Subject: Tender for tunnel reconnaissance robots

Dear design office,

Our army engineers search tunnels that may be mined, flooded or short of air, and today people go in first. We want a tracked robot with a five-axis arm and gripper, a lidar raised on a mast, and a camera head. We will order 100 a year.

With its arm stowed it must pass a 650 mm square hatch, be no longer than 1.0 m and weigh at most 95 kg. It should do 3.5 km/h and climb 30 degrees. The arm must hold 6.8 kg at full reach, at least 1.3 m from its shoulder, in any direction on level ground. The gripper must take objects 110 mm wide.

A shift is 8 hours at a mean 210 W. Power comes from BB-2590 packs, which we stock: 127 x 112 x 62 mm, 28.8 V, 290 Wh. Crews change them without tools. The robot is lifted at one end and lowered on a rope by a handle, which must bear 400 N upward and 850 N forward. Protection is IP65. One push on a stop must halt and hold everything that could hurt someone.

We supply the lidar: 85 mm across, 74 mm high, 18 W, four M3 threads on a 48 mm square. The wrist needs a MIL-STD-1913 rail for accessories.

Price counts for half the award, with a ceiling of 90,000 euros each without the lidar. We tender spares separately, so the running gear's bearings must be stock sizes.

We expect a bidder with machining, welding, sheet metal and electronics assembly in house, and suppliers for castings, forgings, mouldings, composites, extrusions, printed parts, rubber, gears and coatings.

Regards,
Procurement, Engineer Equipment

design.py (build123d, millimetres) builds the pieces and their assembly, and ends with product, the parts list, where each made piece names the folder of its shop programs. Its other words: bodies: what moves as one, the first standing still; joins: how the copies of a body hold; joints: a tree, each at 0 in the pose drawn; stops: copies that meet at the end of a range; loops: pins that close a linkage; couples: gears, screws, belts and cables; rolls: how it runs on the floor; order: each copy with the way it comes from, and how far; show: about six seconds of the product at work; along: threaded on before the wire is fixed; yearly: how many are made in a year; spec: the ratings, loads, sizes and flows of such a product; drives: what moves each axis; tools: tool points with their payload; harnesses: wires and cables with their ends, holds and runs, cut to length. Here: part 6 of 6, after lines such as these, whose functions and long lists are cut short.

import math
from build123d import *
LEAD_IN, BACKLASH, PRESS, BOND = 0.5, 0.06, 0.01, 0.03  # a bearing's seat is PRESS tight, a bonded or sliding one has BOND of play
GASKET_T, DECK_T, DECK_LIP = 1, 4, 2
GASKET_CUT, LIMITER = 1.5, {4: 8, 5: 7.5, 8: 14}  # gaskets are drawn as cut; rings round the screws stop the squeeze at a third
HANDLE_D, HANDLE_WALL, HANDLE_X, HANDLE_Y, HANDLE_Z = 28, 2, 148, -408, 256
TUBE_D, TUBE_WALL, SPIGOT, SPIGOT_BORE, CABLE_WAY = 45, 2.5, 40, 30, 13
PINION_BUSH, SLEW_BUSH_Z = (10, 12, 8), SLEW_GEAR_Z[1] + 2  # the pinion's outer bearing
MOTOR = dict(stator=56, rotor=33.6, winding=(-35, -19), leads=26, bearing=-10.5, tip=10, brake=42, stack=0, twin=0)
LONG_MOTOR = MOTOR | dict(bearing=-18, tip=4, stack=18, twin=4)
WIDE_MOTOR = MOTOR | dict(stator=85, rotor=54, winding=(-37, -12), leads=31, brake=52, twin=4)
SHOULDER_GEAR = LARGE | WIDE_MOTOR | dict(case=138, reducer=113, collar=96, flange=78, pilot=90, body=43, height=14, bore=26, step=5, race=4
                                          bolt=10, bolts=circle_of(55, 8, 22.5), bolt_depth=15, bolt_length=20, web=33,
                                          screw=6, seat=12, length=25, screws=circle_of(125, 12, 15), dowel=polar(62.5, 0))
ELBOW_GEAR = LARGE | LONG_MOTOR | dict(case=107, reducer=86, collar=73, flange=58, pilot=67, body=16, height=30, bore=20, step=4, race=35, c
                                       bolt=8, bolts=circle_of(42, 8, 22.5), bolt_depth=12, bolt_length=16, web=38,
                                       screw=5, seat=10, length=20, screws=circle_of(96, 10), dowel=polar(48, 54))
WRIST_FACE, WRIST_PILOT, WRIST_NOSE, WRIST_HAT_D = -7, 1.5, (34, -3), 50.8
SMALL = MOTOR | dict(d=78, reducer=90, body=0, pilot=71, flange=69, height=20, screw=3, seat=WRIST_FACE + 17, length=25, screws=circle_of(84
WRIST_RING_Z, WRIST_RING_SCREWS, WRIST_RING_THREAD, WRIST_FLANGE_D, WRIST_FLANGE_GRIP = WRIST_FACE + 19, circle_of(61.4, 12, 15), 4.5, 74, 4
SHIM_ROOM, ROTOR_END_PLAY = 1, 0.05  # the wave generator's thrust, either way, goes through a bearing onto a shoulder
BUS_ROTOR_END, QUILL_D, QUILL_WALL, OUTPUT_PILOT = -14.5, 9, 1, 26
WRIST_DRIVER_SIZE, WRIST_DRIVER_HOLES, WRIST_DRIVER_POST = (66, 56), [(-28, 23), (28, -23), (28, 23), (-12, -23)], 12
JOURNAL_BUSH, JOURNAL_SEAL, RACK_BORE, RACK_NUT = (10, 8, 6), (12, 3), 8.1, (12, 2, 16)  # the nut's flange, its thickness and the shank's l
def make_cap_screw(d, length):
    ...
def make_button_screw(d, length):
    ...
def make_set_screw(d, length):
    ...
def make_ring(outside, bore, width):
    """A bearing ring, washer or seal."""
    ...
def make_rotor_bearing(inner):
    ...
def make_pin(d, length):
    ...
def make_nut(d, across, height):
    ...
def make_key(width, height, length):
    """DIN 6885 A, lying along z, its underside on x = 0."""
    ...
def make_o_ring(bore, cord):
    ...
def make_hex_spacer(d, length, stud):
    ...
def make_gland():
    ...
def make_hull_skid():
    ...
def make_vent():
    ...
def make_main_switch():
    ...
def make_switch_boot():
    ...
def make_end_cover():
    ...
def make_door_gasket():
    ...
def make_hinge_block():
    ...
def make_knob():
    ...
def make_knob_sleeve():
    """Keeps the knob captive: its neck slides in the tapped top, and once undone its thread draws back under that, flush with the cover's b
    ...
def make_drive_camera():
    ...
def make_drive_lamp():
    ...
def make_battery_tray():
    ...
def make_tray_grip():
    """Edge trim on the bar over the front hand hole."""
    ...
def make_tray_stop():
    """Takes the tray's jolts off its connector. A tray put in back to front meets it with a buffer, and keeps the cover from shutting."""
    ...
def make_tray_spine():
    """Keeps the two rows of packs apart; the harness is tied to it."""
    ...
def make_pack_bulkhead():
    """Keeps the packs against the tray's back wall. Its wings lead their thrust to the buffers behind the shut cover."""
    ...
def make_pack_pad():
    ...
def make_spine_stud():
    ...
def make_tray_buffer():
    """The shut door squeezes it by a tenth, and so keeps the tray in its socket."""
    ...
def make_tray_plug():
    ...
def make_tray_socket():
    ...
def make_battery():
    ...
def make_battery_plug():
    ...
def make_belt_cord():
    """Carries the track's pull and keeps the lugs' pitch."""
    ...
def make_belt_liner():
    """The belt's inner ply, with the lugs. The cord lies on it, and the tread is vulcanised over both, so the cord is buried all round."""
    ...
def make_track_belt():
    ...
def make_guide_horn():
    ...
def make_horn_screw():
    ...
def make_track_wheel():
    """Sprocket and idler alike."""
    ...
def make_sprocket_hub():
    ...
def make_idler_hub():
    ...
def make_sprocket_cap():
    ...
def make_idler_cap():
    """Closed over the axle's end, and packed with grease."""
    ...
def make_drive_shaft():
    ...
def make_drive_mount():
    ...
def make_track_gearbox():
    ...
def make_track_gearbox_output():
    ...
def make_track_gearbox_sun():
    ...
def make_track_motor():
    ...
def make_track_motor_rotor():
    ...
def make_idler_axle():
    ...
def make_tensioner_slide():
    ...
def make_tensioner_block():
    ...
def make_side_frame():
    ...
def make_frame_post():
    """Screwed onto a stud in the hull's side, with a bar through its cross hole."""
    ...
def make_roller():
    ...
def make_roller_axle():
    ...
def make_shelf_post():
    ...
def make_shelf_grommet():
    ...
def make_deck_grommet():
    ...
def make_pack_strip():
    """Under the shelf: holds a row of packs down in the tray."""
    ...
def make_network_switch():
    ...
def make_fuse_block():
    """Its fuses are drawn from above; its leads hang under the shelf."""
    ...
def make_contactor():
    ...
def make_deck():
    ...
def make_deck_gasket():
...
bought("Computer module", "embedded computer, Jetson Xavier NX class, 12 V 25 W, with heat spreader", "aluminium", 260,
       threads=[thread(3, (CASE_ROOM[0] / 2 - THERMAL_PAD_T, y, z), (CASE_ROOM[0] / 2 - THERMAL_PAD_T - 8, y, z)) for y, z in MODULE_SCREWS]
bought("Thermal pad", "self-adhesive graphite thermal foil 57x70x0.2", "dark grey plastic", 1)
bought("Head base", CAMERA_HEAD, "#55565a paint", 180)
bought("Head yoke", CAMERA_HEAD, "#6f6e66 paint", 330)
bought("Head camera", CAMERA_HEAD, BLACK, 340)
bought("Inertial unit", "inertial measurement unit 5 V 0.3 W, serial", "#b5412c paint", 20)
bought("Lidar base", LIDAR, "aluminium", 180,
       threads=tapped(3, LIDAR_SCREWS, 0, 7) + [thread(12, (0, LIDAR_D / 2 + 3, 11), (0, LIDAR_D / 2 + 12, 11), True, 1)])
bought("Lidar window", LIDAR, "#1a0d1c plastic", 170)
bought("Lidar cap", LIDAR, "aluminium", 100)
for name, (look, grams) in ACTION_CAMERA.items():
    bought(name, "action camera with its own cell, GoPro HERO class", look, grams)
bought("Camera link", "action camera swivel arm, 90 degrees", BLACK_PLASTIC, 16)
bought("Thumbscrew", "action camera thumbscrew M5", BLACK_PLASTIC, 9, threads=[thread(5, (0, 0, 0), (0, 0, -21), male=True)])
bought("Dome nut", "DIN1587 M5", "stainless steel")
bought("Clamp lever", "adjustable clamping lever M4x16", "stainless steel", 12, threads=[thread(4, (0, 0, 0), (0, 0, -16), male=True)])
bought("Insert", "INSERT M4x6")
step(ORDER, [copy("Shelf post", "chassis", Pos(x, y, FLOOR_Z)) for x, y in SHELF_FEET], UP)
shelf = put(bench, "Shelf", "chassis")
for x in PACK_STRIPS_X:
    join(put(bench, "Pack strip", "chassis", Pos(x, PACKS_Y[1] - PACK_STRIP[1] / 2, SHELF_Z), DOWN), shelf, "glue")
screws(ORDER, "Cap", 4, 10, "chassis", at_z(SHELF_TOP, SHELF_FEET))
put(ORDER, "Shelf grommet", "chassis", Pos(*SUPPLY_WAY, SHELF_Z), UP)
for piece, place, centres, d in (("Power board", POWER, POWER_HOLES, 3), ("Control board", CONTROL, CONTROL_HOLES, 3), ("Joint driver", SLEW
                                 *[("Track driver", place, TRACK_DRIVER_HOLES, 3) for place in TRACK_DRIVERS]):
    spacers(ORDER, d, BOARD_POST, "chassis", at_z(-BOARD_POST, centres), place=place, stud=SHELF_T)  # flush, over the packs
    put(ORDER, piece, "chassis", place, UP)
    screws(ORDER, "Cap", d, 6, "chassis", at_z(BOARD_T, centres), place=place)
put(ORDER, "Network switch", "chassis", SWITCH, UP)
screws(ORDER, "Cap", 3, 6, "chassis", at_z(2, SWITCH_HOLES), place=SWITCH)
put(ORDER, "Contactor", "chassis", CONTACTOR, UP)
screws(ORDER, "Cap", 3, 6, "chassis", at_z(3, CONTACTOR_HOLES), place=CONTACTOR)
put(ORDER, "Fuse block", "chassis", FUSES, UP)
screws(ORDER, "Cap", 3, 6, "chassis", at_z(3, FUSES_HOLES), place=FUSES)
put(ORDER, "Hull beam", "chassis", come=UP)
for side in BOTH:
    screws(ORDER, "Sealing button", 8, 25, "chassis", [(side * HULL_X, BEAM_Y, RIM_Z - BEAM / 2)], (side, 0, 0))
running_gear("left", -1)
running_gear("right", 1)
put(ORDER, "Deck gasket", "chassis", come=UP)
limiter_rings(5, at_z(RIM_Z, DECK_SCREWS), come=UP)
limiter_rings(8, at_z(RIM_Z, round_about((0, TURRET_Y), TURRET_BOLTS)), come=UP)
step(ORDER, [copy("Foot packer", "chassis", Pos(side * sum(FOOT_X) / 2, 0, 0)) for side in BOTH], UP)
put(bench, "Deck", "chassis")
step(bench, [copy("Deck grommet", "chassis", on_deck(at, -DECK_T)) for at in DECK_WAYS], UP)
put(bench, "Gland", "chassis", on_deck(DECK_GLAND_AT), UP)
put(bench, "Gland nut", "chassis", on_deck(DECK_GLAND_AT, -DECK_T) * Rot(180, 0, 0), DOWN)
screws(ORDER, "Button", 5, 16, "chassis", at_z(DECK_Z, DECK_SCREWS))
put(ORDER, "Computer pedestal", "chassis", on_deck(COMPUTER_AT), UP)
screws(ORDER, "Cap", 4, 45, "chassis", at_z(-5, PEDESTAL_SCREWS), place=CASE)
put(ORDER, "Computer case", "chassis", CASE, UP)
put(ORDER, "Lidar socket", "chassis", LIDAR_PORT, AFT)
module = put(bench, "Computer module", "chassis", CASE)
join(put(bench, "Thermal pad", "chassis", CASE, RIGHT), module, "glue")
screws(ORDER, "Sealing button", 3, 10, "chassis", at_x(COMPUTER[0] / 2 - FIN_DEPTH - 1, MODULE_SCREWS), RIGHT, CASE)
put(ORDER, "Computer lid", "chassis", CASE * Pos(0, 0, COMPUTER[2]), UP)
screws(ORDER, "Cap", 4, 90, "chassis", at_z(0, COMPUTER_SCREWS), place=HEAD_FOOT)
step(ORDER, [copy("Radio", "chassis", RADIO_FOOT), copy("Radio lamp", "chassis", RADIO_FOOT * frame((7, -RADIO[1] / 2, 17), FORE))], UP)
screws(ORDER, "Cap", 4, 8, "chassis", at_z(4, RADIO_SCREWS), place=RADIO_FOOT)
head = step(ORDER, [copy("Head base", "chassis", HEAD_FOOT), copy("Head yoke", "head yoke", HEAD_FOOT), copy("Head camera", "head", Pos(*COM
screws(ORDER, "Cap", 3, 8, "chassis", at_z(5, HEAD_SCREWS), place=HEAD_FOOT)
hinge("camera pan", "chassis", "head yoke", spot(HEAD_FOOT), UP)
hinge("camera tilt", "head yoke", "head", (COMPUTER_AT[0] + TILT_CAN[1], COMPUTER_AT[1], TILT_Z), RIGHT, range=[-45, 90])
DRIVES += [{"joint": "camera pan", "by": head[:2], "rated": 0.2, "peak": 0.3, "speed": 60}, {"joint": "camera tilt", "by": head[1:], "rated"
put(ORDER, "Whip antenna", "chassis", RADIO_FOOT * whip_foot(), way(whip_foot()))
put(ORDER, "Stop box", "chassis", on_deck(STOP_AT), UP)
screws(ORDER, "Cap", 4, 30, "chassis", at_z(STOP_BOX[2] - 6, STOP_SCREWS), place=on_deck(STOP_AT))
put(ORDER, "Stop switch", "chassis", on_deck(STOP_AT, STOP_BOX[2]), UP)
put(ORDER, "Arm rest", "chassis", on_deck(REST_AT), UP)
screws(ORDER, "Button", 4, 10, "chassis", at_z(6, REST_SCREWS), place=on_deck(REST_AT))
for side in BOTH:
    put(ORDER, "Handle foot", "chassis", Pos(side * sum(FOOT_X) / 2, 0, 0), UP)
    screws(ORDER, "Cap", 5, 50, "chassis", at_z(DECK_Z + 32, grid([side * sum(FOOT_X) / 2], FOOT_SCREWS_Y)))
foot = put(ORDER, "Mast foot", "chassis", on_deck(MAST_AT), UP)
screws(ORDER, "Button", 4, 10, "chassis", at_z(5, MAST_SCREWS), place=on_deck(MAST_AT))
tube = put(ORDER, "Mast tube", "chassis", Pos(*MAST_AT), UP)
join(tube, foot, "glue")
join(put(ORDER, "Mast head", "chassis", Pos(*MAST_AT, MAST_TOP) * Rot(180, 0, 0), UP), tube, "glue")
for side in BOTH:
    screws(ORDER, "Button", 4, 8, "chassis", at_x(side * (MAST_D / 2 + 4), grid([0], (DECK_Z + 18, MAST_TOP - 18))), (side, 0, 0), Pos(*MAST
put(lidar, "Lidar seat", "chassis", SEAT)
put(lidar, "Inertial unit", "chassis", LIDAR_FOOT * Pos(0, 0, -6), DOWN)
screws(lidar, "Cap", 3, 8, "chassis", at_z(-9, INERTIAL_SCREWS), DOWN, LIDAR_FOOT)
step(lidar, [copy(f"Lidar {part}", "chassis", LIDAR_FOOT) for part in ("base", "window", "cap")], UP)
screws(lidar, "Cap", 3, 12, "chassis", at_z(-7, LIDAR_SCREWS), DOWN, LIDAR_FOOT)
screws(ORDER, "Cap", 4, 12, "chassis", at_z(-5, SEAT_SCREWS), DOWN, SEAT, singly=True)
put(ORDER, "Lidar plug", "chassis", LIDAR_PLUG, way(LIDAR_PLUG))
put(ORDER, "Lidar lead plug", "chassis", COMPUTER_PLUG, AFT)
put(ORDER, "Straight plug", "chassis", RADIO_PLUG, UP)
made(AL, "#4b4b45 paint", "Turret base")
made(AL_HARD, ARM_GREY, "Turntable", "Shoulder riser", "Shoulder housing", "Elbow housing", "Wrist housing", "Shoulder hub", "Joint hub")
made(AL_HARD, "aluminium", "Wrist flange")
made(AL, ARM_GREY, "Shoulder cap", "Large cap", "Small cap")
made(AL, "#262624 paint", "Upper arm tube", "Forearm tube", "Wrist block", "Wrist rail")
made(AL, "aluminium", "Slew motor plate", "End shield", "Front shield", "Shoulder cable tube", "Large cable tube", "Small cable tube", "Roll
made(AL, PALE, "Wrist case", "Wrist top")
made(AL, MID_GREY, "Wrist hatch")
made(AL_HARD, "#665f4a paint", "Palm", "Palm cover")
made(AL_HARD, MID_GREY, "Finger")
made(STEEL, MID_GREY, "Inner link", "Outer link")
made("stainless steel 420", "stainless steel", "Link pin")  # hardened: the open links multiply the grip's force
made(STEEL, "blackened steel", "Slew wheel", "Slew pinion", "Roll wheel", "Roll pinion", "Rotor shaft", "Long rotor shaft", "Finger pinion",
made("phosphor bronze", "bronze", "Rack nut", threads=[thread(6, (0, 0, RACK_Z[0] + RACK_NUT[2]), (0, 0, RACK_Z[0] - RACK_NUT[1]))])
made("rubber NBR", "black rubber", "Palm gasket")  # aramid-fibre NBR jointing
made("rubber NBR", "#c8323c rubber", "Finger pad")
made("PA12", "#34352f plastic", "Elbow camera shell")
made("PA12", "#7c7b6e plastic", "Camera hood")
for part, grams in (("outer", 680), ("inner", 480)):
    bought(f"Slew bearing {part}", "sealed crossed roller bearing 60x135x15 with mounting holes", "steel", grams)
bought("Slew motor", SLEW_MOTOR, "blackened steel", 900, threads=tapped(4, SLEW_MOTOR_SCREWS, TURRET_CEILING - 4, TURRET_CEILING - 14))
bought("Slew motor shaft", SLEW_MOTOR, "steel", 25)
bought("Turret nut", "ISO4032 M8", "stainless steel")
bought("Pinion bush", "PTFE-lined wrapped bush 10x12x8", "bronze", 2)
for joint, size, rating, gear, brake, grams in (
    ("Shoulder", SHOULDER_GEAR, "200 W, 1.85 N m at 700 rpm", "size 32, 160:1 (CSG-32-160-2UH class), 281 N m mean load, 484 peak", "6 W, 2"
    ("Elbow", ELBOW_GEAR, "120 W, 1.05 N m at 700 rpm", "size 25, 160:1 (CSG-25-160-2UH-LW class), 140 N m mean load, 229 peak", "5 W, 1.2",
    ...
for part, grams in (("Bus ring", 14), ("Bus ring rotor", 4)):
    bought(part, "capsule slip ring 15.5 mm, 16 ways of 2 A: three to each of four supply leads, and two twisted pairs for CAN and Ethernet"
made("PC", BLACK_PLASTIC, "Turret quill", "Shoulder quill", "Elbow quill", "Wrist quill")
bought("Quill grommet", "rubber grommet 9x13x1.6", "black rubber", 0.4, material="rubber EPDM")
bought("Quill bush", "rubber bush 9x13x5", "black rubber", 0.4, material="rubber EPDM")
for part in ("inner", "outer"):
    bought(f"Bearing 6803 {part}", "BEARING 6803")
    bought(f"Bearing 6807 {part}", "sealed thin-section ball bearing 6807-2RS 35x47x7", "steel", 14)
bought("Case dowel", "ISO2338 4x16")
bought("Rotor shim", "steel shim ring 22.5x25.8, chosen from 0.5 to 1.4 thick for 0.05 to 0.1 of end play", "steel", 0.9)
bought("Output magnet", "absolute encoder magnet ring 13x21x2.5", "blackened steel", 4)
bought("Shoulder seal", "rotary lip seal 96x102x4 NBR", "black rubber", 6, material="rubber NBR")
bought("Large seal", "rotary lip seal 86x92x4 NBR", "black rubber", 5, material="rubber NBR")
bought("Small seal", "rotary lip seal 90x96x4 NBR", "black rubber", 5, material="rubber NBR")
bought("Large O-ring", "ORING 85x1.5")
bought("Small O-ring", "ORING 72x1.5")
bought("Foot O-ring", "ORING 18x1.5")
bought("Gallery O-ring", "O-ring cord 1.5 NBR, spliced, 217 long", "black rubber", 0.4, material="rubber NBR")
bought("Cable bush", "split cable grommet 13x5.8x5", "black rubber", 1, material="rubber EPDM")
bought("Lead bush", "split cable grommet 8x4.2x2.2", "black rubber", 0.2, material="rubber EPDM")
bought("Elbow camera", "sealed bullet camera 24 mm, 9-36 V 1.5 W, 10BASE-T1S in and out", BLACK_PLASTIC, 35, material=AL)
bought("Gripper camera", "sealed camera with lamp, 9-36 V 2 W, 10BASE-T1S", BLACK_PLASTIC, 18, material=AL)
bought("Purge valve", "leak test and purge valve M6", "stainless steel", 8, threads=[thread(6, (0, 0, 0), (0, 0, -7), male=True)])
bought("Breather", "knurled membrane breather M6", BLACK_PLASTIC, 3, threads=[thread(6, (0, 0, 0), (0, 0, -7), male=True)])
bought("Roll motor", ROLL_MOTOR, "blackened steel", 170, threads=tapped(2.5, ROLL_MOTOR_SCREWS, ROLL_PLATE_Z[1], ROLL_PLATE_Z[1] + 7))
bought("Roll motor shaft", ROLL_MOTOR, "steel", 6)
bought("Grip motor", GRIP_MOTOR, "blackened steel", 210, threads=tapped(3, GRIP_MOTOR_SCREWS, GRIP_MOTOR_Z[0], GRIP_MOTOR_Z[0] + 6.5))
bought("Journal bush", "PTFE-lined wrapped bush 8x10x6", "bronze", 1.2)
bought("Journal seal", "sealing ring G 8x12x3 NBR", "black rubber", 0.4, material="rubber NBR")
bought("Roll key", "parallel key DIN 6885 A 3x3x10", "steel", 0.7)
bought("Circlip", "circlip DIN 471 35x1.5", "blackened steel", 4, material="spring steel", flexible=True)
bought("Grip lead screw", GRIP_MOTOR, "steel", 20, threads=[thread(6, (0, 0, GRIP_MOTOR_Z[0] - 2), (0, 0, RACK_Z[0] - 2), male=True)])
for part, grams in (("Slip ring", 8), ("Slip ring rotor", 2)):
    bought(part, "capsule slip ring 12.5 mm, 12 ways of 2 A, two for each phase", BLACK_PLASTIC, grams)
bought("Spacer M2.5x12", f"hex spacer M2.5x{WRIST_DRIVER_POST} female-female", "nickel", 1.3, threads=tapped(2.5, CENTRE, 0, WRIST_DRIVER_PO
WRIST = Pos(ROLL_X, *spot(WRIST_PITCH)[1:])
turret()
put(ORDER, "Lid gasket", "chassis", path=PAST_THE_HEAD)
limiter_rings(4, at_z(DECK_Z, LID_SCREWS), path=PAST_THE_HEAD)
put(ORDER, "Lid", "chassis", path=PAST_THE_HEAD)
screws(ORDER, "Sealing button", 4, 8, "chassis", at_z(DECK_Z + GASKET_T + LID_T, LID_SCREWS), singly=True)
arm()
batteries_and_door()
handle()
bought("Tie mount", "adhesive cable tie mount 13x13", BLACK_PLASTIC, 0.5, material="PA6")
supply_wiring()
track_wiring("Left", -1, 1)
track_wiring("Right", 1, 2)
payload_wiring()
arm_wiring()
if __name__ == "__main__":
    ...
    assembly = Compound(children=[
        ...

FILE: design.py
        *copies("Drive mount", make_drive_mount()),  # Drive mount
        *copies("Drive shaft", make_drive_shaft()),  # Drive shaft
        *copies("Sprocket hub", make_sprocket_hub()),  # Sprocket hub
        *copies("Tensioner slide", make_tensioner_slide()),  # Tensioner slide
        *copies("Tensioner block", make_tensioner_block()),  # Tensioner block
        *copies("Idler axle", make_idler_axle()),  # Idler axle
        *copies("Idler hub", make_idler_hub()),  # Idler hub
        *copies("Track belt", make_track_belt()),  # Track belt
        *copies("Guide horn", make_guide_horn()),  # Guide horn
        *copies("Track wheel", make_track_wheel()),  # Track wheel
        *copies("Sprocket cap", make_sprocket_cap()),  # Sprocket cap
        *copies("Idler cap", make_idler_cap()),  # Idler cap
        *copies("Side frame", make_side_frame()),  # Side frame
        *copies("Roller", make_roller()),  # Roller
        *copies("Roller axle", make_roller_axle()),  # Roller axle
        *copies("Frame post", make_frame_post()),  # Frame post
        *copies("Deck gasket", make_deck_gasket()),  # Deck gasket
        *copies("Foot packer", make_foot_packer()),  # Foot packer
        *copies("Deck", make_deck()),  # Deck
        *copies("Computer pedestal", make_computer_pedestal()),  # Computer pedestal
        *copies("Computer case", make_computer_case()),  # Computer case
        *copies("Computer lid", make_computer_lid()),  # Computer lid
        *copies("Stop box", make_stop_box()),  # Stop box
        *copies("Arm rest", make_arm_rest()),  # Arm rest
        *copies("Handle foot", make_handle_foot()),  # Handle foot
        *copies("Mast foot", make_mast_foot()),  # Mast foot
        *copies("Mast tube", make_mast_tube()),  # Mast tube
        *copies("Mast head", make_mast_head()),  # Mast head
        *copies("Lidar seat", make_lidar_seat()),  # Lidar seat
        *copies("Turret base", make_turret_base()),  # Turret base
        *copies("Shoulder housing", make_shoulder_housing()),  # Shoulder housing
        *copies("Rotor shaft", make_rotor_shaft(MOTOR)),  # Rotor shaft
        *copies("End shield", make_end_shield()),  # End shield
        *copies("Shoulder cable tube", make_shoulder_cable_tube()),  # Shoulder cable tube
        *copies("Front shield", make_front_shield()),  # Front shield
        *copies("Shoulder hub", make_shoulder_hub()),  # Shoulder hub
        *copies("Shoulder cap", make_shoulder_cap()),  # Shoulder cap
        *copies("Wrist flange", make_wrist_flange()),  # Wrist flange
        *copies("Large cable tube", make_cable_tube(ELBOW_GEAR)),  # Large cable tube
        *copies("Shoulder riser", make_shoulder_riser()),  # Shoulder riser
        *copies("Tray stop", make_tray_stop()),  # Tray stop
        *copies("Hull skid", make_hull_skid()),  # Hull skid
        *copies("Turntable", make_turntable()),  # Turntable
        *copies("Slew wheel", make_slew_wheel()),  # Slew wheel
        *copies("Slew motor plate", make_slew_motor_plate()),  # Slew motor plate
        *copies("Slew pinion", make_slew_pinion()),  # Slew pinion
        *copies("Lid gasket", make_lid_gasket()),  # Lid gasket
        *copies("Lid", make_lid()),  # Lid
        *copies("Elbow housing", make_elbow_housing()),  # Elbow housing
        *copies("Joint hub", make_joint_hub()),  # Joint hub
        *copies("Upper arm tube", make_upper_arm_tube()),  # Upper arm tube
        *copies("Large cap", make_large_cap()),  # Large cap
        *copies("Wrist housing", make_wrist_housing()),  # Wrist housing
        *copies("Small cable tube", make_cable_tube(SMALL)),  # Small cable tube
        *copies("Forearm tube", make_forearm_tube()),  # Forearm tube
        *copies("Elbow camera shell", make_elbow_camera_shell()),  # Elbow camera shell
        *copies("Tube strap", make_tube_strap()),  # Tube strap
        *copies("Camera saddle", make_camera_saddle()),  # Camera saddle
        *copies("Wrist block", make_wrist_block()),  # Wrist block
        *copies("Wrist rail", make_wrist_rail()),  # Wrist rail
        *copies("Wrist case", make_wrist_case()),  # Wrist case
        *copies("Roll block", make_roll_block()),  # Roll block
        *copies("Palm", make_palm()),  # Palm
        *copies("Rack nut", make_rack_nut()),  # Rack nut
        *copies("Finger pinion", make_finger_pinion()),  # Finger pinion
        *copies("Palm cover", make_palm_cover()),  # Palm cover
        *copies("Link pin", make_link_pin()),  # Link pin
        *copies("Finger", make_finger()),  # Finger
        *copies("Finger pad", make_finger_pad()),  # Finger pad
        *copies("Inner link", make_inner_link()),  # Inner link
        *copies("Outer link", make_outer_link()),  # Outer link
        *copies("Roll wheel", make_roll_wheel()),  # Roll wheel
        *copies("Roll motor plate", make_roll_motor_plate()),  # Roll motor plate
        *copies("Roll pinion", make_roll_pinion()),  # Roll pinion
        *copies("Slip ring plate", make_slip_ring_plate()),  # Slip ring plate
        *copies("Camera hood", make_camera_hood()),  # Camera hood
        *copies("Wrist top", make_wrist_top()),  # Wrist top
        *copies("Wrist driver", make_wrist_driver()),  # Wrist driver
        *copies("Wrist hatch", make_wrist_hatch()),  # Wrist hatch
        *copies("Small cap", make_small_cap()),  # Small cap
        *copies("Battery tray", make_battery_tray()),  # Battery tray
        *copies("Tray spine", make_tray_spine()),  # Tray spine
        *copies("Door gasket", make_door_gasket()),  # Door gasket
        *copies("End cover", make_end_cover()),  # End cover
        *copies("Hinge block", make_hinge_block()),  # Hinge block
        *copies("Knob", make_knob()),  # Knob
        *copies("Handle", make_handle()),  # Handle
        *copies("Handle plug", make_handle_plug()),  # Handle plug
        *copies("Tether bail", make_tether_bail()),  # Tether bail
        *copies("Camera hanger", make_camera_hanger()),  # Camera hanger
        *copies("Handle strap", make_handle_strap()),  # Handle strap
        *copies("Vent", make_vent()),  # Vent
        *copies("Main switch", make_main_switch()),  # Main switch
        *copies("Switch boot", make_switch_boot()),  # Switch boot
        *copies("Drive camera", make_drive_camera()),  # Drive camera
        *copies("Camera O-ring", make_o_ring(15, 1.5)),  # Camera O-ring
        *copies("Drive lamp", make_drive_lamp()),  # Drive lamp
        *copies("Tray socket", make_tray_socket()),  # Tray socket
        *copies("Shelf post", make_shelf_post()),  # Shelf post
        *copies("Pack strip", make_pack_strip()),  # Pack strip
        *copies("Shelf grommet", make_shelf_grommet()),  # Shelf grommet
        *copies("Spacer M3x8", make_hex_spacer(3, 8, 3)),  # Spacer M3x8
        *copies("Spacer M2.5x8", make_hex_spacer(2.5, 8, 3)),  # Spacer M2.5x8
        *copies("Network switch", make_network_switch()),  # Network switch
        *copies("Contactor", make_contactor()),  # Contactor
        *copies("Bearing 6205 inner", make_ring(33.6, 25, 15)),  # Bearing 6205 inner
        *copies("Bearing 6205 outer", make_ring(52, 34.1, 15)),  # Bearing 6205 outer
        *copies("Gearbox key", make_key(6, 6, 25)),  # Gearbox key
        *copies("Shaft seal", make_ring(40, 25, 7)),  # Shaft seal
        *copies("Sprocket key", make_key(8, 7, 28)),  # Sprocket key
        *copies("Track gearbox", make_track_gearbox()),  # Track gearbox
        *copies("Track gearbox output", make_track_gearbox_output()),  # Track gearbox output
        *copies("Track gearbox sun", make_track_gearbox_sun()),  # Track gearbox sun
        *copies("Track motor", make_track_motor()),  # Track motor
        *copies("Track motor rotor", make_track_motor_rotor()),  # Track motor rotor
        *copies("Mount O-ring", make_o_ring(89, 2)),  # Mount O-ring
        *copies("Tensioner nut", make_nut(8, 13, 4)),  # Tensioner nut
        *copies("Axle washer", make_ring(30, 8.4, 2.5)),  # Axle washer
        *copies("Horn screw", make_horn_screw()),  # Horn screw
        *copies("Roller washer", make_ring(18, 6.4, 1.6)),  # Roller washer
        *copies("Limiter ring M5", make_ring(LIMITER[5], 5.2, GASKET_T)),  # Limiter ring M5
        *copies("Limiter ring M8", make_ring(LIMITER[8], 8.2, GASKET_T)),  # Limiter ring M8
        *copies("Deck grommet", make_deck_grommet()),  # Deck grommet
        *copies("Gland", make_gland()),  # Gland
        *copies("Gland nut", make_nut(12, 15, 3)),  # Gland nut
        *copies("Panel socket", make_panel_socket()),  # Panel socket
        *copies("Computer module", make_computer_module()),  # Computer module
        *copies("Radio", make_radio()),  # Radio
        *copies("Radio lamp", make_radio_lamp()),  # Radio lamp
        *copies("Head base", make_head_base()),  # Head base
        *copies("Head yoke", make_head_yoke()),  # Head yoke
        *copies("Head camera", make_head_camera()),  # Head camera
        *copies("Whip antenna", make_whip_antenna()),  # Whip antenna
        *copies("Stop switch", make_stop_switch()),  # Stop switch
        *copies("Inertial unit", make_inertial_unit()),  # Inertial unit
        *copies("Lidar base", make_lidar_base()),  # Lidar base
        *copies("Lidar window", make_lidar_window()),  # Lidar window
        *copies("Lidar cap", make_lidar_cap()),  # Lidar cap
        *copies("Angled plug", make_angled_plug()),  # Angled plug
        *copies("Straight plug", make_straight_plug()),  # Straight plug
        *copies("Slew bearing outer", make_slew_bearing_outer()),  # Slew bearing outer
        *copies("Slew bearing inner", make_slew_bearing_inner()),  # Slew bearing inner
        *copies("Shoulder stator", make_stator(WIDE_MOTOR)),  # Shoulder stator
        *copies("Shoulder rotor", make_rotor(WIDE_MOTOR)),  # Shoulder rotor
        *copies("Bearing 6803 inner", make_rotor_bearing(inner=True)),  # Bearing 6803 inner
        *copies("Bearing 6803 outer", make_rotor_bearing(inner=False)),  # Bearing 6803 outer
        *copies("Spacer M2.5x18 long stud", make_hex_spacer(2.5, 18, 12)),  # Spacer M2.5x18 long stud
        *copies("Spacer M2.5x22 long stud", make_hex_spacer(2.5, 22, 12)),  # Spacer M2.5x22 long stud
        *copies("Shoulder brake", make_brake(WIDE_MOTOR)),  # Shoulder brake
        *copies("Shoulder brake disc", make_brake_disc(WIDE_MOTOR)),  # Shoulder brake disc
        *copies("Elbow brake", make_brake(LONG_MOTOR)),  # Elbow brake
        *copies("Elbow brake disc", make_brake_disc(LONG_MOTOR)),  # Elbow brake disc
        *copies("Wrist brake", make_brake(MOTOR)),  # Wrist brake
        *copies("Wrist brake disc", make_brake_disc(MOTOR)),  # Wrist brake disc
        *copies("Rotor shim", make_ring(25.8, 22.5, ROTOR_END_PLAY - SHIM_ROOM)),  # Rotor shim
        *copies("Belt cord", make_belt_cord()),  # Belt cord
        *copies("Bearing 6002 inner", make_ring(20.5, 15, 9)),  # Bearing 6002 inner
        *copies("Bearing 6002 outer", make_ring(32, 21, 9)),  # Bearing 6002 outer
        *copies("Idler seal", make_ring(42, 32, 4)),  # Idler seal
        *copies("Slide dowel", make_pin(10, 20)),  # Slide dowel
        *copies("Slide washer", make_ring(24, 8.4, 2)),  # Slide washer

        *copies("Knob sleeve", make_knob_sleeve()),  # Knob sleeve
        *copies("Tray grip", make_tray_grip()),  # Tray grip
        *copies("Fuse block", make_fuse_block()),  # Fuse block
        *copies("Lidar socket", make_panel_socket()),  # Lidar socket
        *copies("Lidar lead plug", make_straight_plug()),  # Lidar lead plug
        *copies("Lidar plug", make_angled_plug()),  # Lidar plug
        *copies("Thermal pad", make_thermal_pad()),  # Thermal pad
        *copies("Turret nut", make_nut(8, 13, 6.8)),  # Turret nut
        *copies("Pinion bush", make_ring(PINION_BUSH[1], PINION_BUSH[0] + BOND, PINION_BUSH[2])),  # Pinion bush
        *copies("Foot O-ring", make_o_ring(18, 1.5)),  # Foot O-ring
        *copies("Gallery O-ring", make_gallery_o_ring()),  # Gallery O-ring
        *copies("Case dowel", make_pin(4, 16)),  # Case dowel
        *copies("Shoulder reducer", make_reducer_case(SHOULDER_GEAR)),  # Shoulder reducer
        *copies("Shoulder reducer output", make_reducer_output(SHOULDER_GEAR)),  # Shoulder reducer output
        *copies("Shoulder reducer input", make_wave_generator(SHOULDER_GEAR, *SHOULDER_GEAR["cup"][:2], 12)),  # Shoulder reducer input
        *copies("Output magnet", make_ring(21, 13.05, 2.5)),  # Output magnet
        *copies("Spacer M2.5x18", make_hex_spacer(2.5, 18, 6)),  # Spacer M2.5x18
        *copies("Cable bush", make_cable_bush()),  # Cable bush
        *copies("Slew motor", make_slew_motor()),  # Slew motor
        *copies("Slew motor shaft", make_slew_motor_shaft()),  # Slew motor shaft
        *copies("Limiter ring M4", make_ring(LIMITER[4], 4.2, GASKET_T)),  # Limiter ring M4
        *copies("Elbow stator", make_stator(LONG_MOTOR)),  # Elbow stator
        *copies("Elbow rotor", make_rotor(LONG_MOTOR)),  # Elbow rotor
        *copies("Elbow reducer", make_reducer_case(ELBOW_GEAR)),  # Elbow reducer
        *copies("Elbow reducer output", make_reducer_output(ELBOW_GEAR)),  # Elbow reducer output
        *copies("Elbow reducer input", make_wave_generator(ELBOW_GEAR, *ELBOW_GEAR["cup"][:2], 8)),  # Elbow reducer input
        *copies("Shoulder seal", make_ring(102, 96, 4)),  # Shoulder seal
        *copies("Large seal", make_ring(92, 86, 4)),  # Large seal
        *copies("Spacer M2.5x20", make_hex_spacer(2.5, 20, 6)),  # Spacer M2.5x20
        *copies("Spacer M2.5x22", make_hex_spacer(2.5, 22, 6)),  # Spacer M2.5x22
        *copies("Spacer M2.5x25", make_hex_spacer(2.5, 25, 6)),  # Spacer M2.5x25
        *copies("Large O-ring", make_o_ring(85, 1.5)),  # Large O-ring
        *copies("Wrist stator", make_stator(MOTOR)),  # Wrist stator
        *copies("Wrist rotor", make_rotor(MOTOR)),  # Wrist rotor
        *copies("Wrist reducer", make_wrist_reducer()),  # Wrist reducer
        *copies("Wrist reducer output", make_wrist_reducer_output()),  # Wrist reducer output
        *copies("Wrist reducer input", make_wave_generator(SMALL, WRIST_HAT_D, WRIST_RING_Z - 6, WRIST_RING_Z - 1)),  # Wrist reducer input
        *copies("Lead bush", make_lead_bush()),  # Lead bush
        *copies("Insert", make_ring(5, 4, -6)),  # Insert
        *copies("Elbow camera", make_elbow_camera()),  # Elbow camera
        *copies("Action camera", make_action_camera()),  # Action camera
        *copies("Action camera lens", make_action_camera_lens()),  # Action camera lens
        *copies("Action camera screen", make_action_camera_screen()),  # Action camera screen
        *copies("Thumbscrew", make_thumbscrew()),  # Thumbscrew
        *copies("Dome nut", make_dome_nut()),  # Dome nut
        *copies("Small seal", make_ring(96, 90, 4)),  # Small seal
        *copies("Bearing 6807 inner", make_ring(40.5, 35, 7)),  # Bearing 6807 inner
        *copies("Bearing 6807 outer", make_ring(47, 40.7, 7)),  # Bearing 6807 outer
        *copies("Grip motor", make_grip_motor()),  # Grip motor
        *copies("Grip lead screw", make_grip_lead_screw()),  # Grip lead screw
        *copies("Roll motor", make_roll_motor()),  # Roll motor
        *copies("Roll motor shaft", make_roll_motor_shaft()),  # Roll motor shaft
        *copies("Spacer M3x40 long stud", make_hex_spacer(3, 40, 8)),  # Spacer M3x40 long stud
        *copies("Slip ring", make_slip_ring()),  # Slip ring
        *copies("Slip ring rotor", make_slip_ring_rotor()),  # Slip ring rotor
        *copies("Gripper camera", make_gripper_camera()),  # Gripper camera
        *copies("Purge valve", make_purge_valve()),  # Purge valve
        *copies("Breather", make_breather()),  # Breather
        *copies("Spacer M2.5x12", make_nut(2.5, 4.5, WRIST_DRIVER_POST)),  # Spacer M2.5x12
        *copies("Small O-ring", make_o_ring(72, 1.5)),  # Small O-ring
        *copies("Tray plug", make_tray_plug()),  # Tray plug
        *copies("Spine stud", make_spine_stud()),  # Spine stud
        *copies("Spine nut", make_nut(3, 5.5, 2.4)),  # Spine nut
        *copies("Tray buffer", make_tray_buffer()),  # Tray buffer
        *copies("Battery", make_battery()),  # Battery
        *copies("Battery plug", make_battery_plug()),  # Battery plug
        *copies("Hinge pin", make_pin(4, 20)),  # Hinge pin
        *copies("Band clamp", make_band_clamp()),  # Band clamp
        *copies("Clamp lever", make_clamp_lever()),  # Clamp lever
        *copies("Camera link", make_camera_link()),  # Camera link
        *copies("Tie mount", make_tie_mount()),  # Tie mount
        *copies("Pack bulkhead", make_pack_bulkhead()),  # Pack bulkhead
        *copies("Pack pad", make_pack_pad()),  # Pack pad
        *copies("Belt liner", make_belt_liner()),  # Belt liner
        *copies("Bus ring", make_bus_ring()),  # Bus ring
        *copies("Bus ring rotor", make_bus_ring_rotor()),  # Bus ring rotor
        *copies("Turret quill", make_turret_quill()),  # Turret quill
        *copies("Quill grommet", make_quill_grommet()),  # Quill grommet
        *copies("Circlip", make_circlip()),  # Circlip
        *copies("Palm gasket", make_palm_gasket()),  # Palm gasket
        *copies("Grip rack", make_grip_rack()),  # Grip rack
        *copies("Bonded seal", make_ring(9, 5.2, 1)),  # Bonded seal
        *copies("Long rotor shaft", make_rotor_shaft(LONG_MOTOR)),  # Long rotor shaft
        *copies("Shoulder quill", make_joint_quill(SHOULDER_GEAR)),  # Shoulder quill
        *copies("Elbow quill", make_joint_quill(ELBOW_GEAR)),  # Elbow quill
        *copies("Wrist quill", make_joint_quill(SMALL)),  # Wrist quill
        *copies("Quill bush", make_ring(CABLE_WAY, QUILL_D, 5)),  # Quill bush
        *copies("Journal bush", make_ring(*JOURNAL_BUSH)),  # Journal bush
        *copies("Journal seal", make_journal_seal()),  # Journal seal
        *copies("Roll key", make_key(3, 3, 10)),  # Roll key
        *copies("Button screw M3x8", make_button_screw(3, 8)),  # Button screw M3x8
        *copies("Button screw M3x16", make_button_screw(3, 16)),  # Button screw M3x16
        *copies("Button screw M4x8", make_button_screw(4, 8)),  # Button screw M4x8
        *copies("Button screw M4x10", make_button_screw(4, 10)),  # Button screw M4x10
        *copies("Button screw M4x12", make_button_screw(4, 12)),  # Button screw M4x12
        *copies("Button screw M5x8", make_button_screw(5, 8)),  # Button screw M5x8
        *copies("Button screw M5x16", make_button_screw(5, 16)),  # Button screw M5x16
        *copies("Button screw M6x12", make_button_screw(6, 12)),  # Button screw M6x12
        *copies("Button screw M6x45", make_button_screw(6, 45)),  # Button screw M6x45
        *copies("Button screw M8x20", make_button_screw(8, 20)),  # Button screw M8x20
        *copies("Cap screw M2.5x6", make_cap_screw(2.5, 6)),  # Cap screw M2.5x6
        *copies("Cap screw M2.5x8", make_cap_screw(2.5, 8)),  # Cap screw M2.5x8
        *copies("Cap screw M2.5x16", make_cap_screw(2.5, 16)),  # Cap screw M2.5x16
        *copies("Cap screw M2.5x20", make_cap_screw(2.5, 20)),  # Cap screw M2.5x20
        *copies("Cap screw M3x6", make_cap_screw(3, 6)),  # Cap screw M3x6
        *copies("Cap screw M3x8", make_cap_screw(3, 8)),  # Cap screw M3x8
        *copies("Cap screw M3x10", make_cap_screw(3, 10)),  # Cap screw M3x10
        *copies("Cap screw M3x12", make_cap_screw(3, 12)),  # Cap screw M3x12
        *copies("Cap screw M3x16", make_cap_screw(3, 16)),  # Cap screw M3x16
        *copies("Cap screw M4x8", make_cap_screw(4, 8)),  # Cap screw M4x8
        *copies("Cap screw M4x10", make_cap_screw(4, 10)),  # Cap screw M4x10
        *copies("Cap screw M4x12", make_cap_screw(4, 12)),  # Cap screw M4x12
        *copies("Cap screw M4x16", make_cap_screw(4, 16)),  # Cap screw M4x16
        *copies("Cap screw M4x20", make_cap_screw(4, 20)),  # Cap screw M4x20
        *copies("Cap screw M4x30", make_cap_screw(4, 30)),  # Cap screw M4x30
        *copies("Cap screw M4x35", make_cap_screw(4, 35)),  # Cap screw M4x35
        *copies("Cap screw M4x45", make_cap_screw(4, 45)),  # Cap screw M4x45
        *copies("Cap screw M4x90", make_cap_screw(4, 90)),  # Cap screw M4x90
        *copies("Cap screw M5x10", make_cap_screw(5, 10)),  # Cap screw M5x10
        *copies("Cap screw M5x30", make_cap_screw(5, 30)),  # Cap screw M5x30
        *copies("Cap screw M5x50", make_cap_screw(5, 50)),  # Cap screw M5x50
        *copies("Cap screw M5x55", make_cap_screw(5, 55)),  # Cap screw M5x55
        *copies("Cap screw M6x20", make_cap_screw(6, 20)),  # Cap screw M6x20
        *copies("Cap screw M6x25", make_cap_screw(6, 25)),  # Cap screw M6x25
        *copies("Cap screw M6x40", make_cap_screw(6, 40)),  # Cap screw M6x40
        *copies("Cap screw M6x45", make_cap_screw(6, 45)),  # Cap screw M6x45
        *copies("Cap screw M8x16", make_cap_screw(8, 16)),  # Cap screw M8x16
        *copies("Cap screw M8x20", make_cap_screw(8, 20)),  # Cap screw M8x20
        *copies("Cap screw M8x25", make_cap_screw(8, 25)),  # Cap screw M8x25
        *copies("Cap screw M8x80", make_cap_screw(8, 80)),  # Cap screw M8x80
        *copies("Set screw M8x25", make_set_screw(8, 25)),  # Set screw M8x25
        *copies("Set screw M8x45", make_set_screw(8, 45)),  # Set screw M8x45
        *copies("Set screw M8x50", make_set_screw(8, 50)),  # Set screw M8x50
        *copies("Sealing button screw M2.5x6", make_button_screw(2.5, 6)),  # Sealing button screw M2.5x6
        *copies("Sealing button screw M2.5x10", make_button_screw(2.5, 10)),  # Sealing button screw M2.5x10
        *copies("Sealing button screw M2.5x16", make_button_screw(2.5, 16)),  # Sealing button screw M2.5x16
        *copies("Sealing button screw M3x10", make_button_screw(3, 10)),  # Sealing button screw M3x10
        *copies("Sealing button screw M4x8", make_button_screw(4, 8)),  # Sealing button screw M4x8
        *copies("Sealing button screw M5x6", make_button_screw(5, 6)),  # Sealing button screw M5x6
        *copies("Sealing button screw M8x25", make_button_screw(8, 25)),  # Sealing button screw M8x25
        *copies("Alloy cap screw M3x8", make_cap_screw(3, 8)),  # Alloy cap screw M3x8
        *copies("Alloy cap screw M3x12", make_cap_screw(3, 12)),  # Alloy cap screw M3x12
        *copies("Alloy cap screw M3x25", make_cap_screw(3, 25)),  # Alloy cap screw M3x25
        *copies("Alloy cap screw M4x25", make_cap_screw(4, 25)),  # Alloy cap screw M4x25
        *copies("Alloy cap screw M5x20", make_cap_screw(5, 20)),  # Alloy cap screw M5x20
        *copies("Alloy cap screw M6x25", make_cap_screw(6, 25)),  # Alloy cap screw M6x25
        *copies("Alloy cap screw M8x16", make_cap_screw(8, 16)),  # Alloy cap screw M8x16
        *copies("Alloy cap screw M10x20", make_cap_screw(10, 20)),  # Alloy cap screw M10x20
    ])

product = {
    "name": "Tracked tunnel reconnaissance robot",
    "yearly": 100,
    "pieces": PIECES,
    "bodies": BODIES,
    "joins": JOINS,
    "joints": from_the_base(JOINTS),
    "stops": STOPS,
    "loops": LOOPS,
    "couples": COUPLES,
    "drives": DRIVES,
    # The sprockets roll on their belts, and the belts on the floor
    "rolls": {"along": FORE, "wheels": [["left track", "Track wheel-1"], ["right track", "Track wheel-3"]]},
    # On level ground the carrier stands under the payload in every pose, also slewed half round with the arm stretched over the shoulder's back.
    "tools": [{"on": "Palm-1", "at": spot(WRIST, z=-245), "payload_kg": 6.8}],
    "order": ORDER,
    "harnesses": HARNESSES,
    "show": [
        {"move": {"roll": 350, "camera pan": -180, "camera tilt": -15}, "seconds": 1.5},
        {"move": {"elbow": 80, "shoulder": 55, "wrist": 60, "camera pan": -200, "camera tilt": 30}, "seconds": 1.5},
        {"move": {"turret": -25, "shoulder": 125, "elbow": 85, "wrist": 40, "wrist roll": 90}, "seconds": 1.5},
        {"move": {"grip": 9}, "seconds": 0.7},
        {"move": {"turret": 35, "shoulder": 100, "elbow": 150, "wrist": 50, "wrist roll": 180}, "seconds": 1.8},
    ],
    "spec": {"grams": 80000, "size": [560, None, 590], "volts": 28.8, "watts": 210, "run_hours": 8, "ip": 65,
             "loads": [{"on": "Handle-1", "newtons": 400, "way": UP, "at": [0, HANDLE_Y, HANDLE_Z]},
                       {"on": "Handle-1", "newtons": 850, "way": FORE, "at": [0, HANDLE_Y, HANDLE_Z]}]},
}
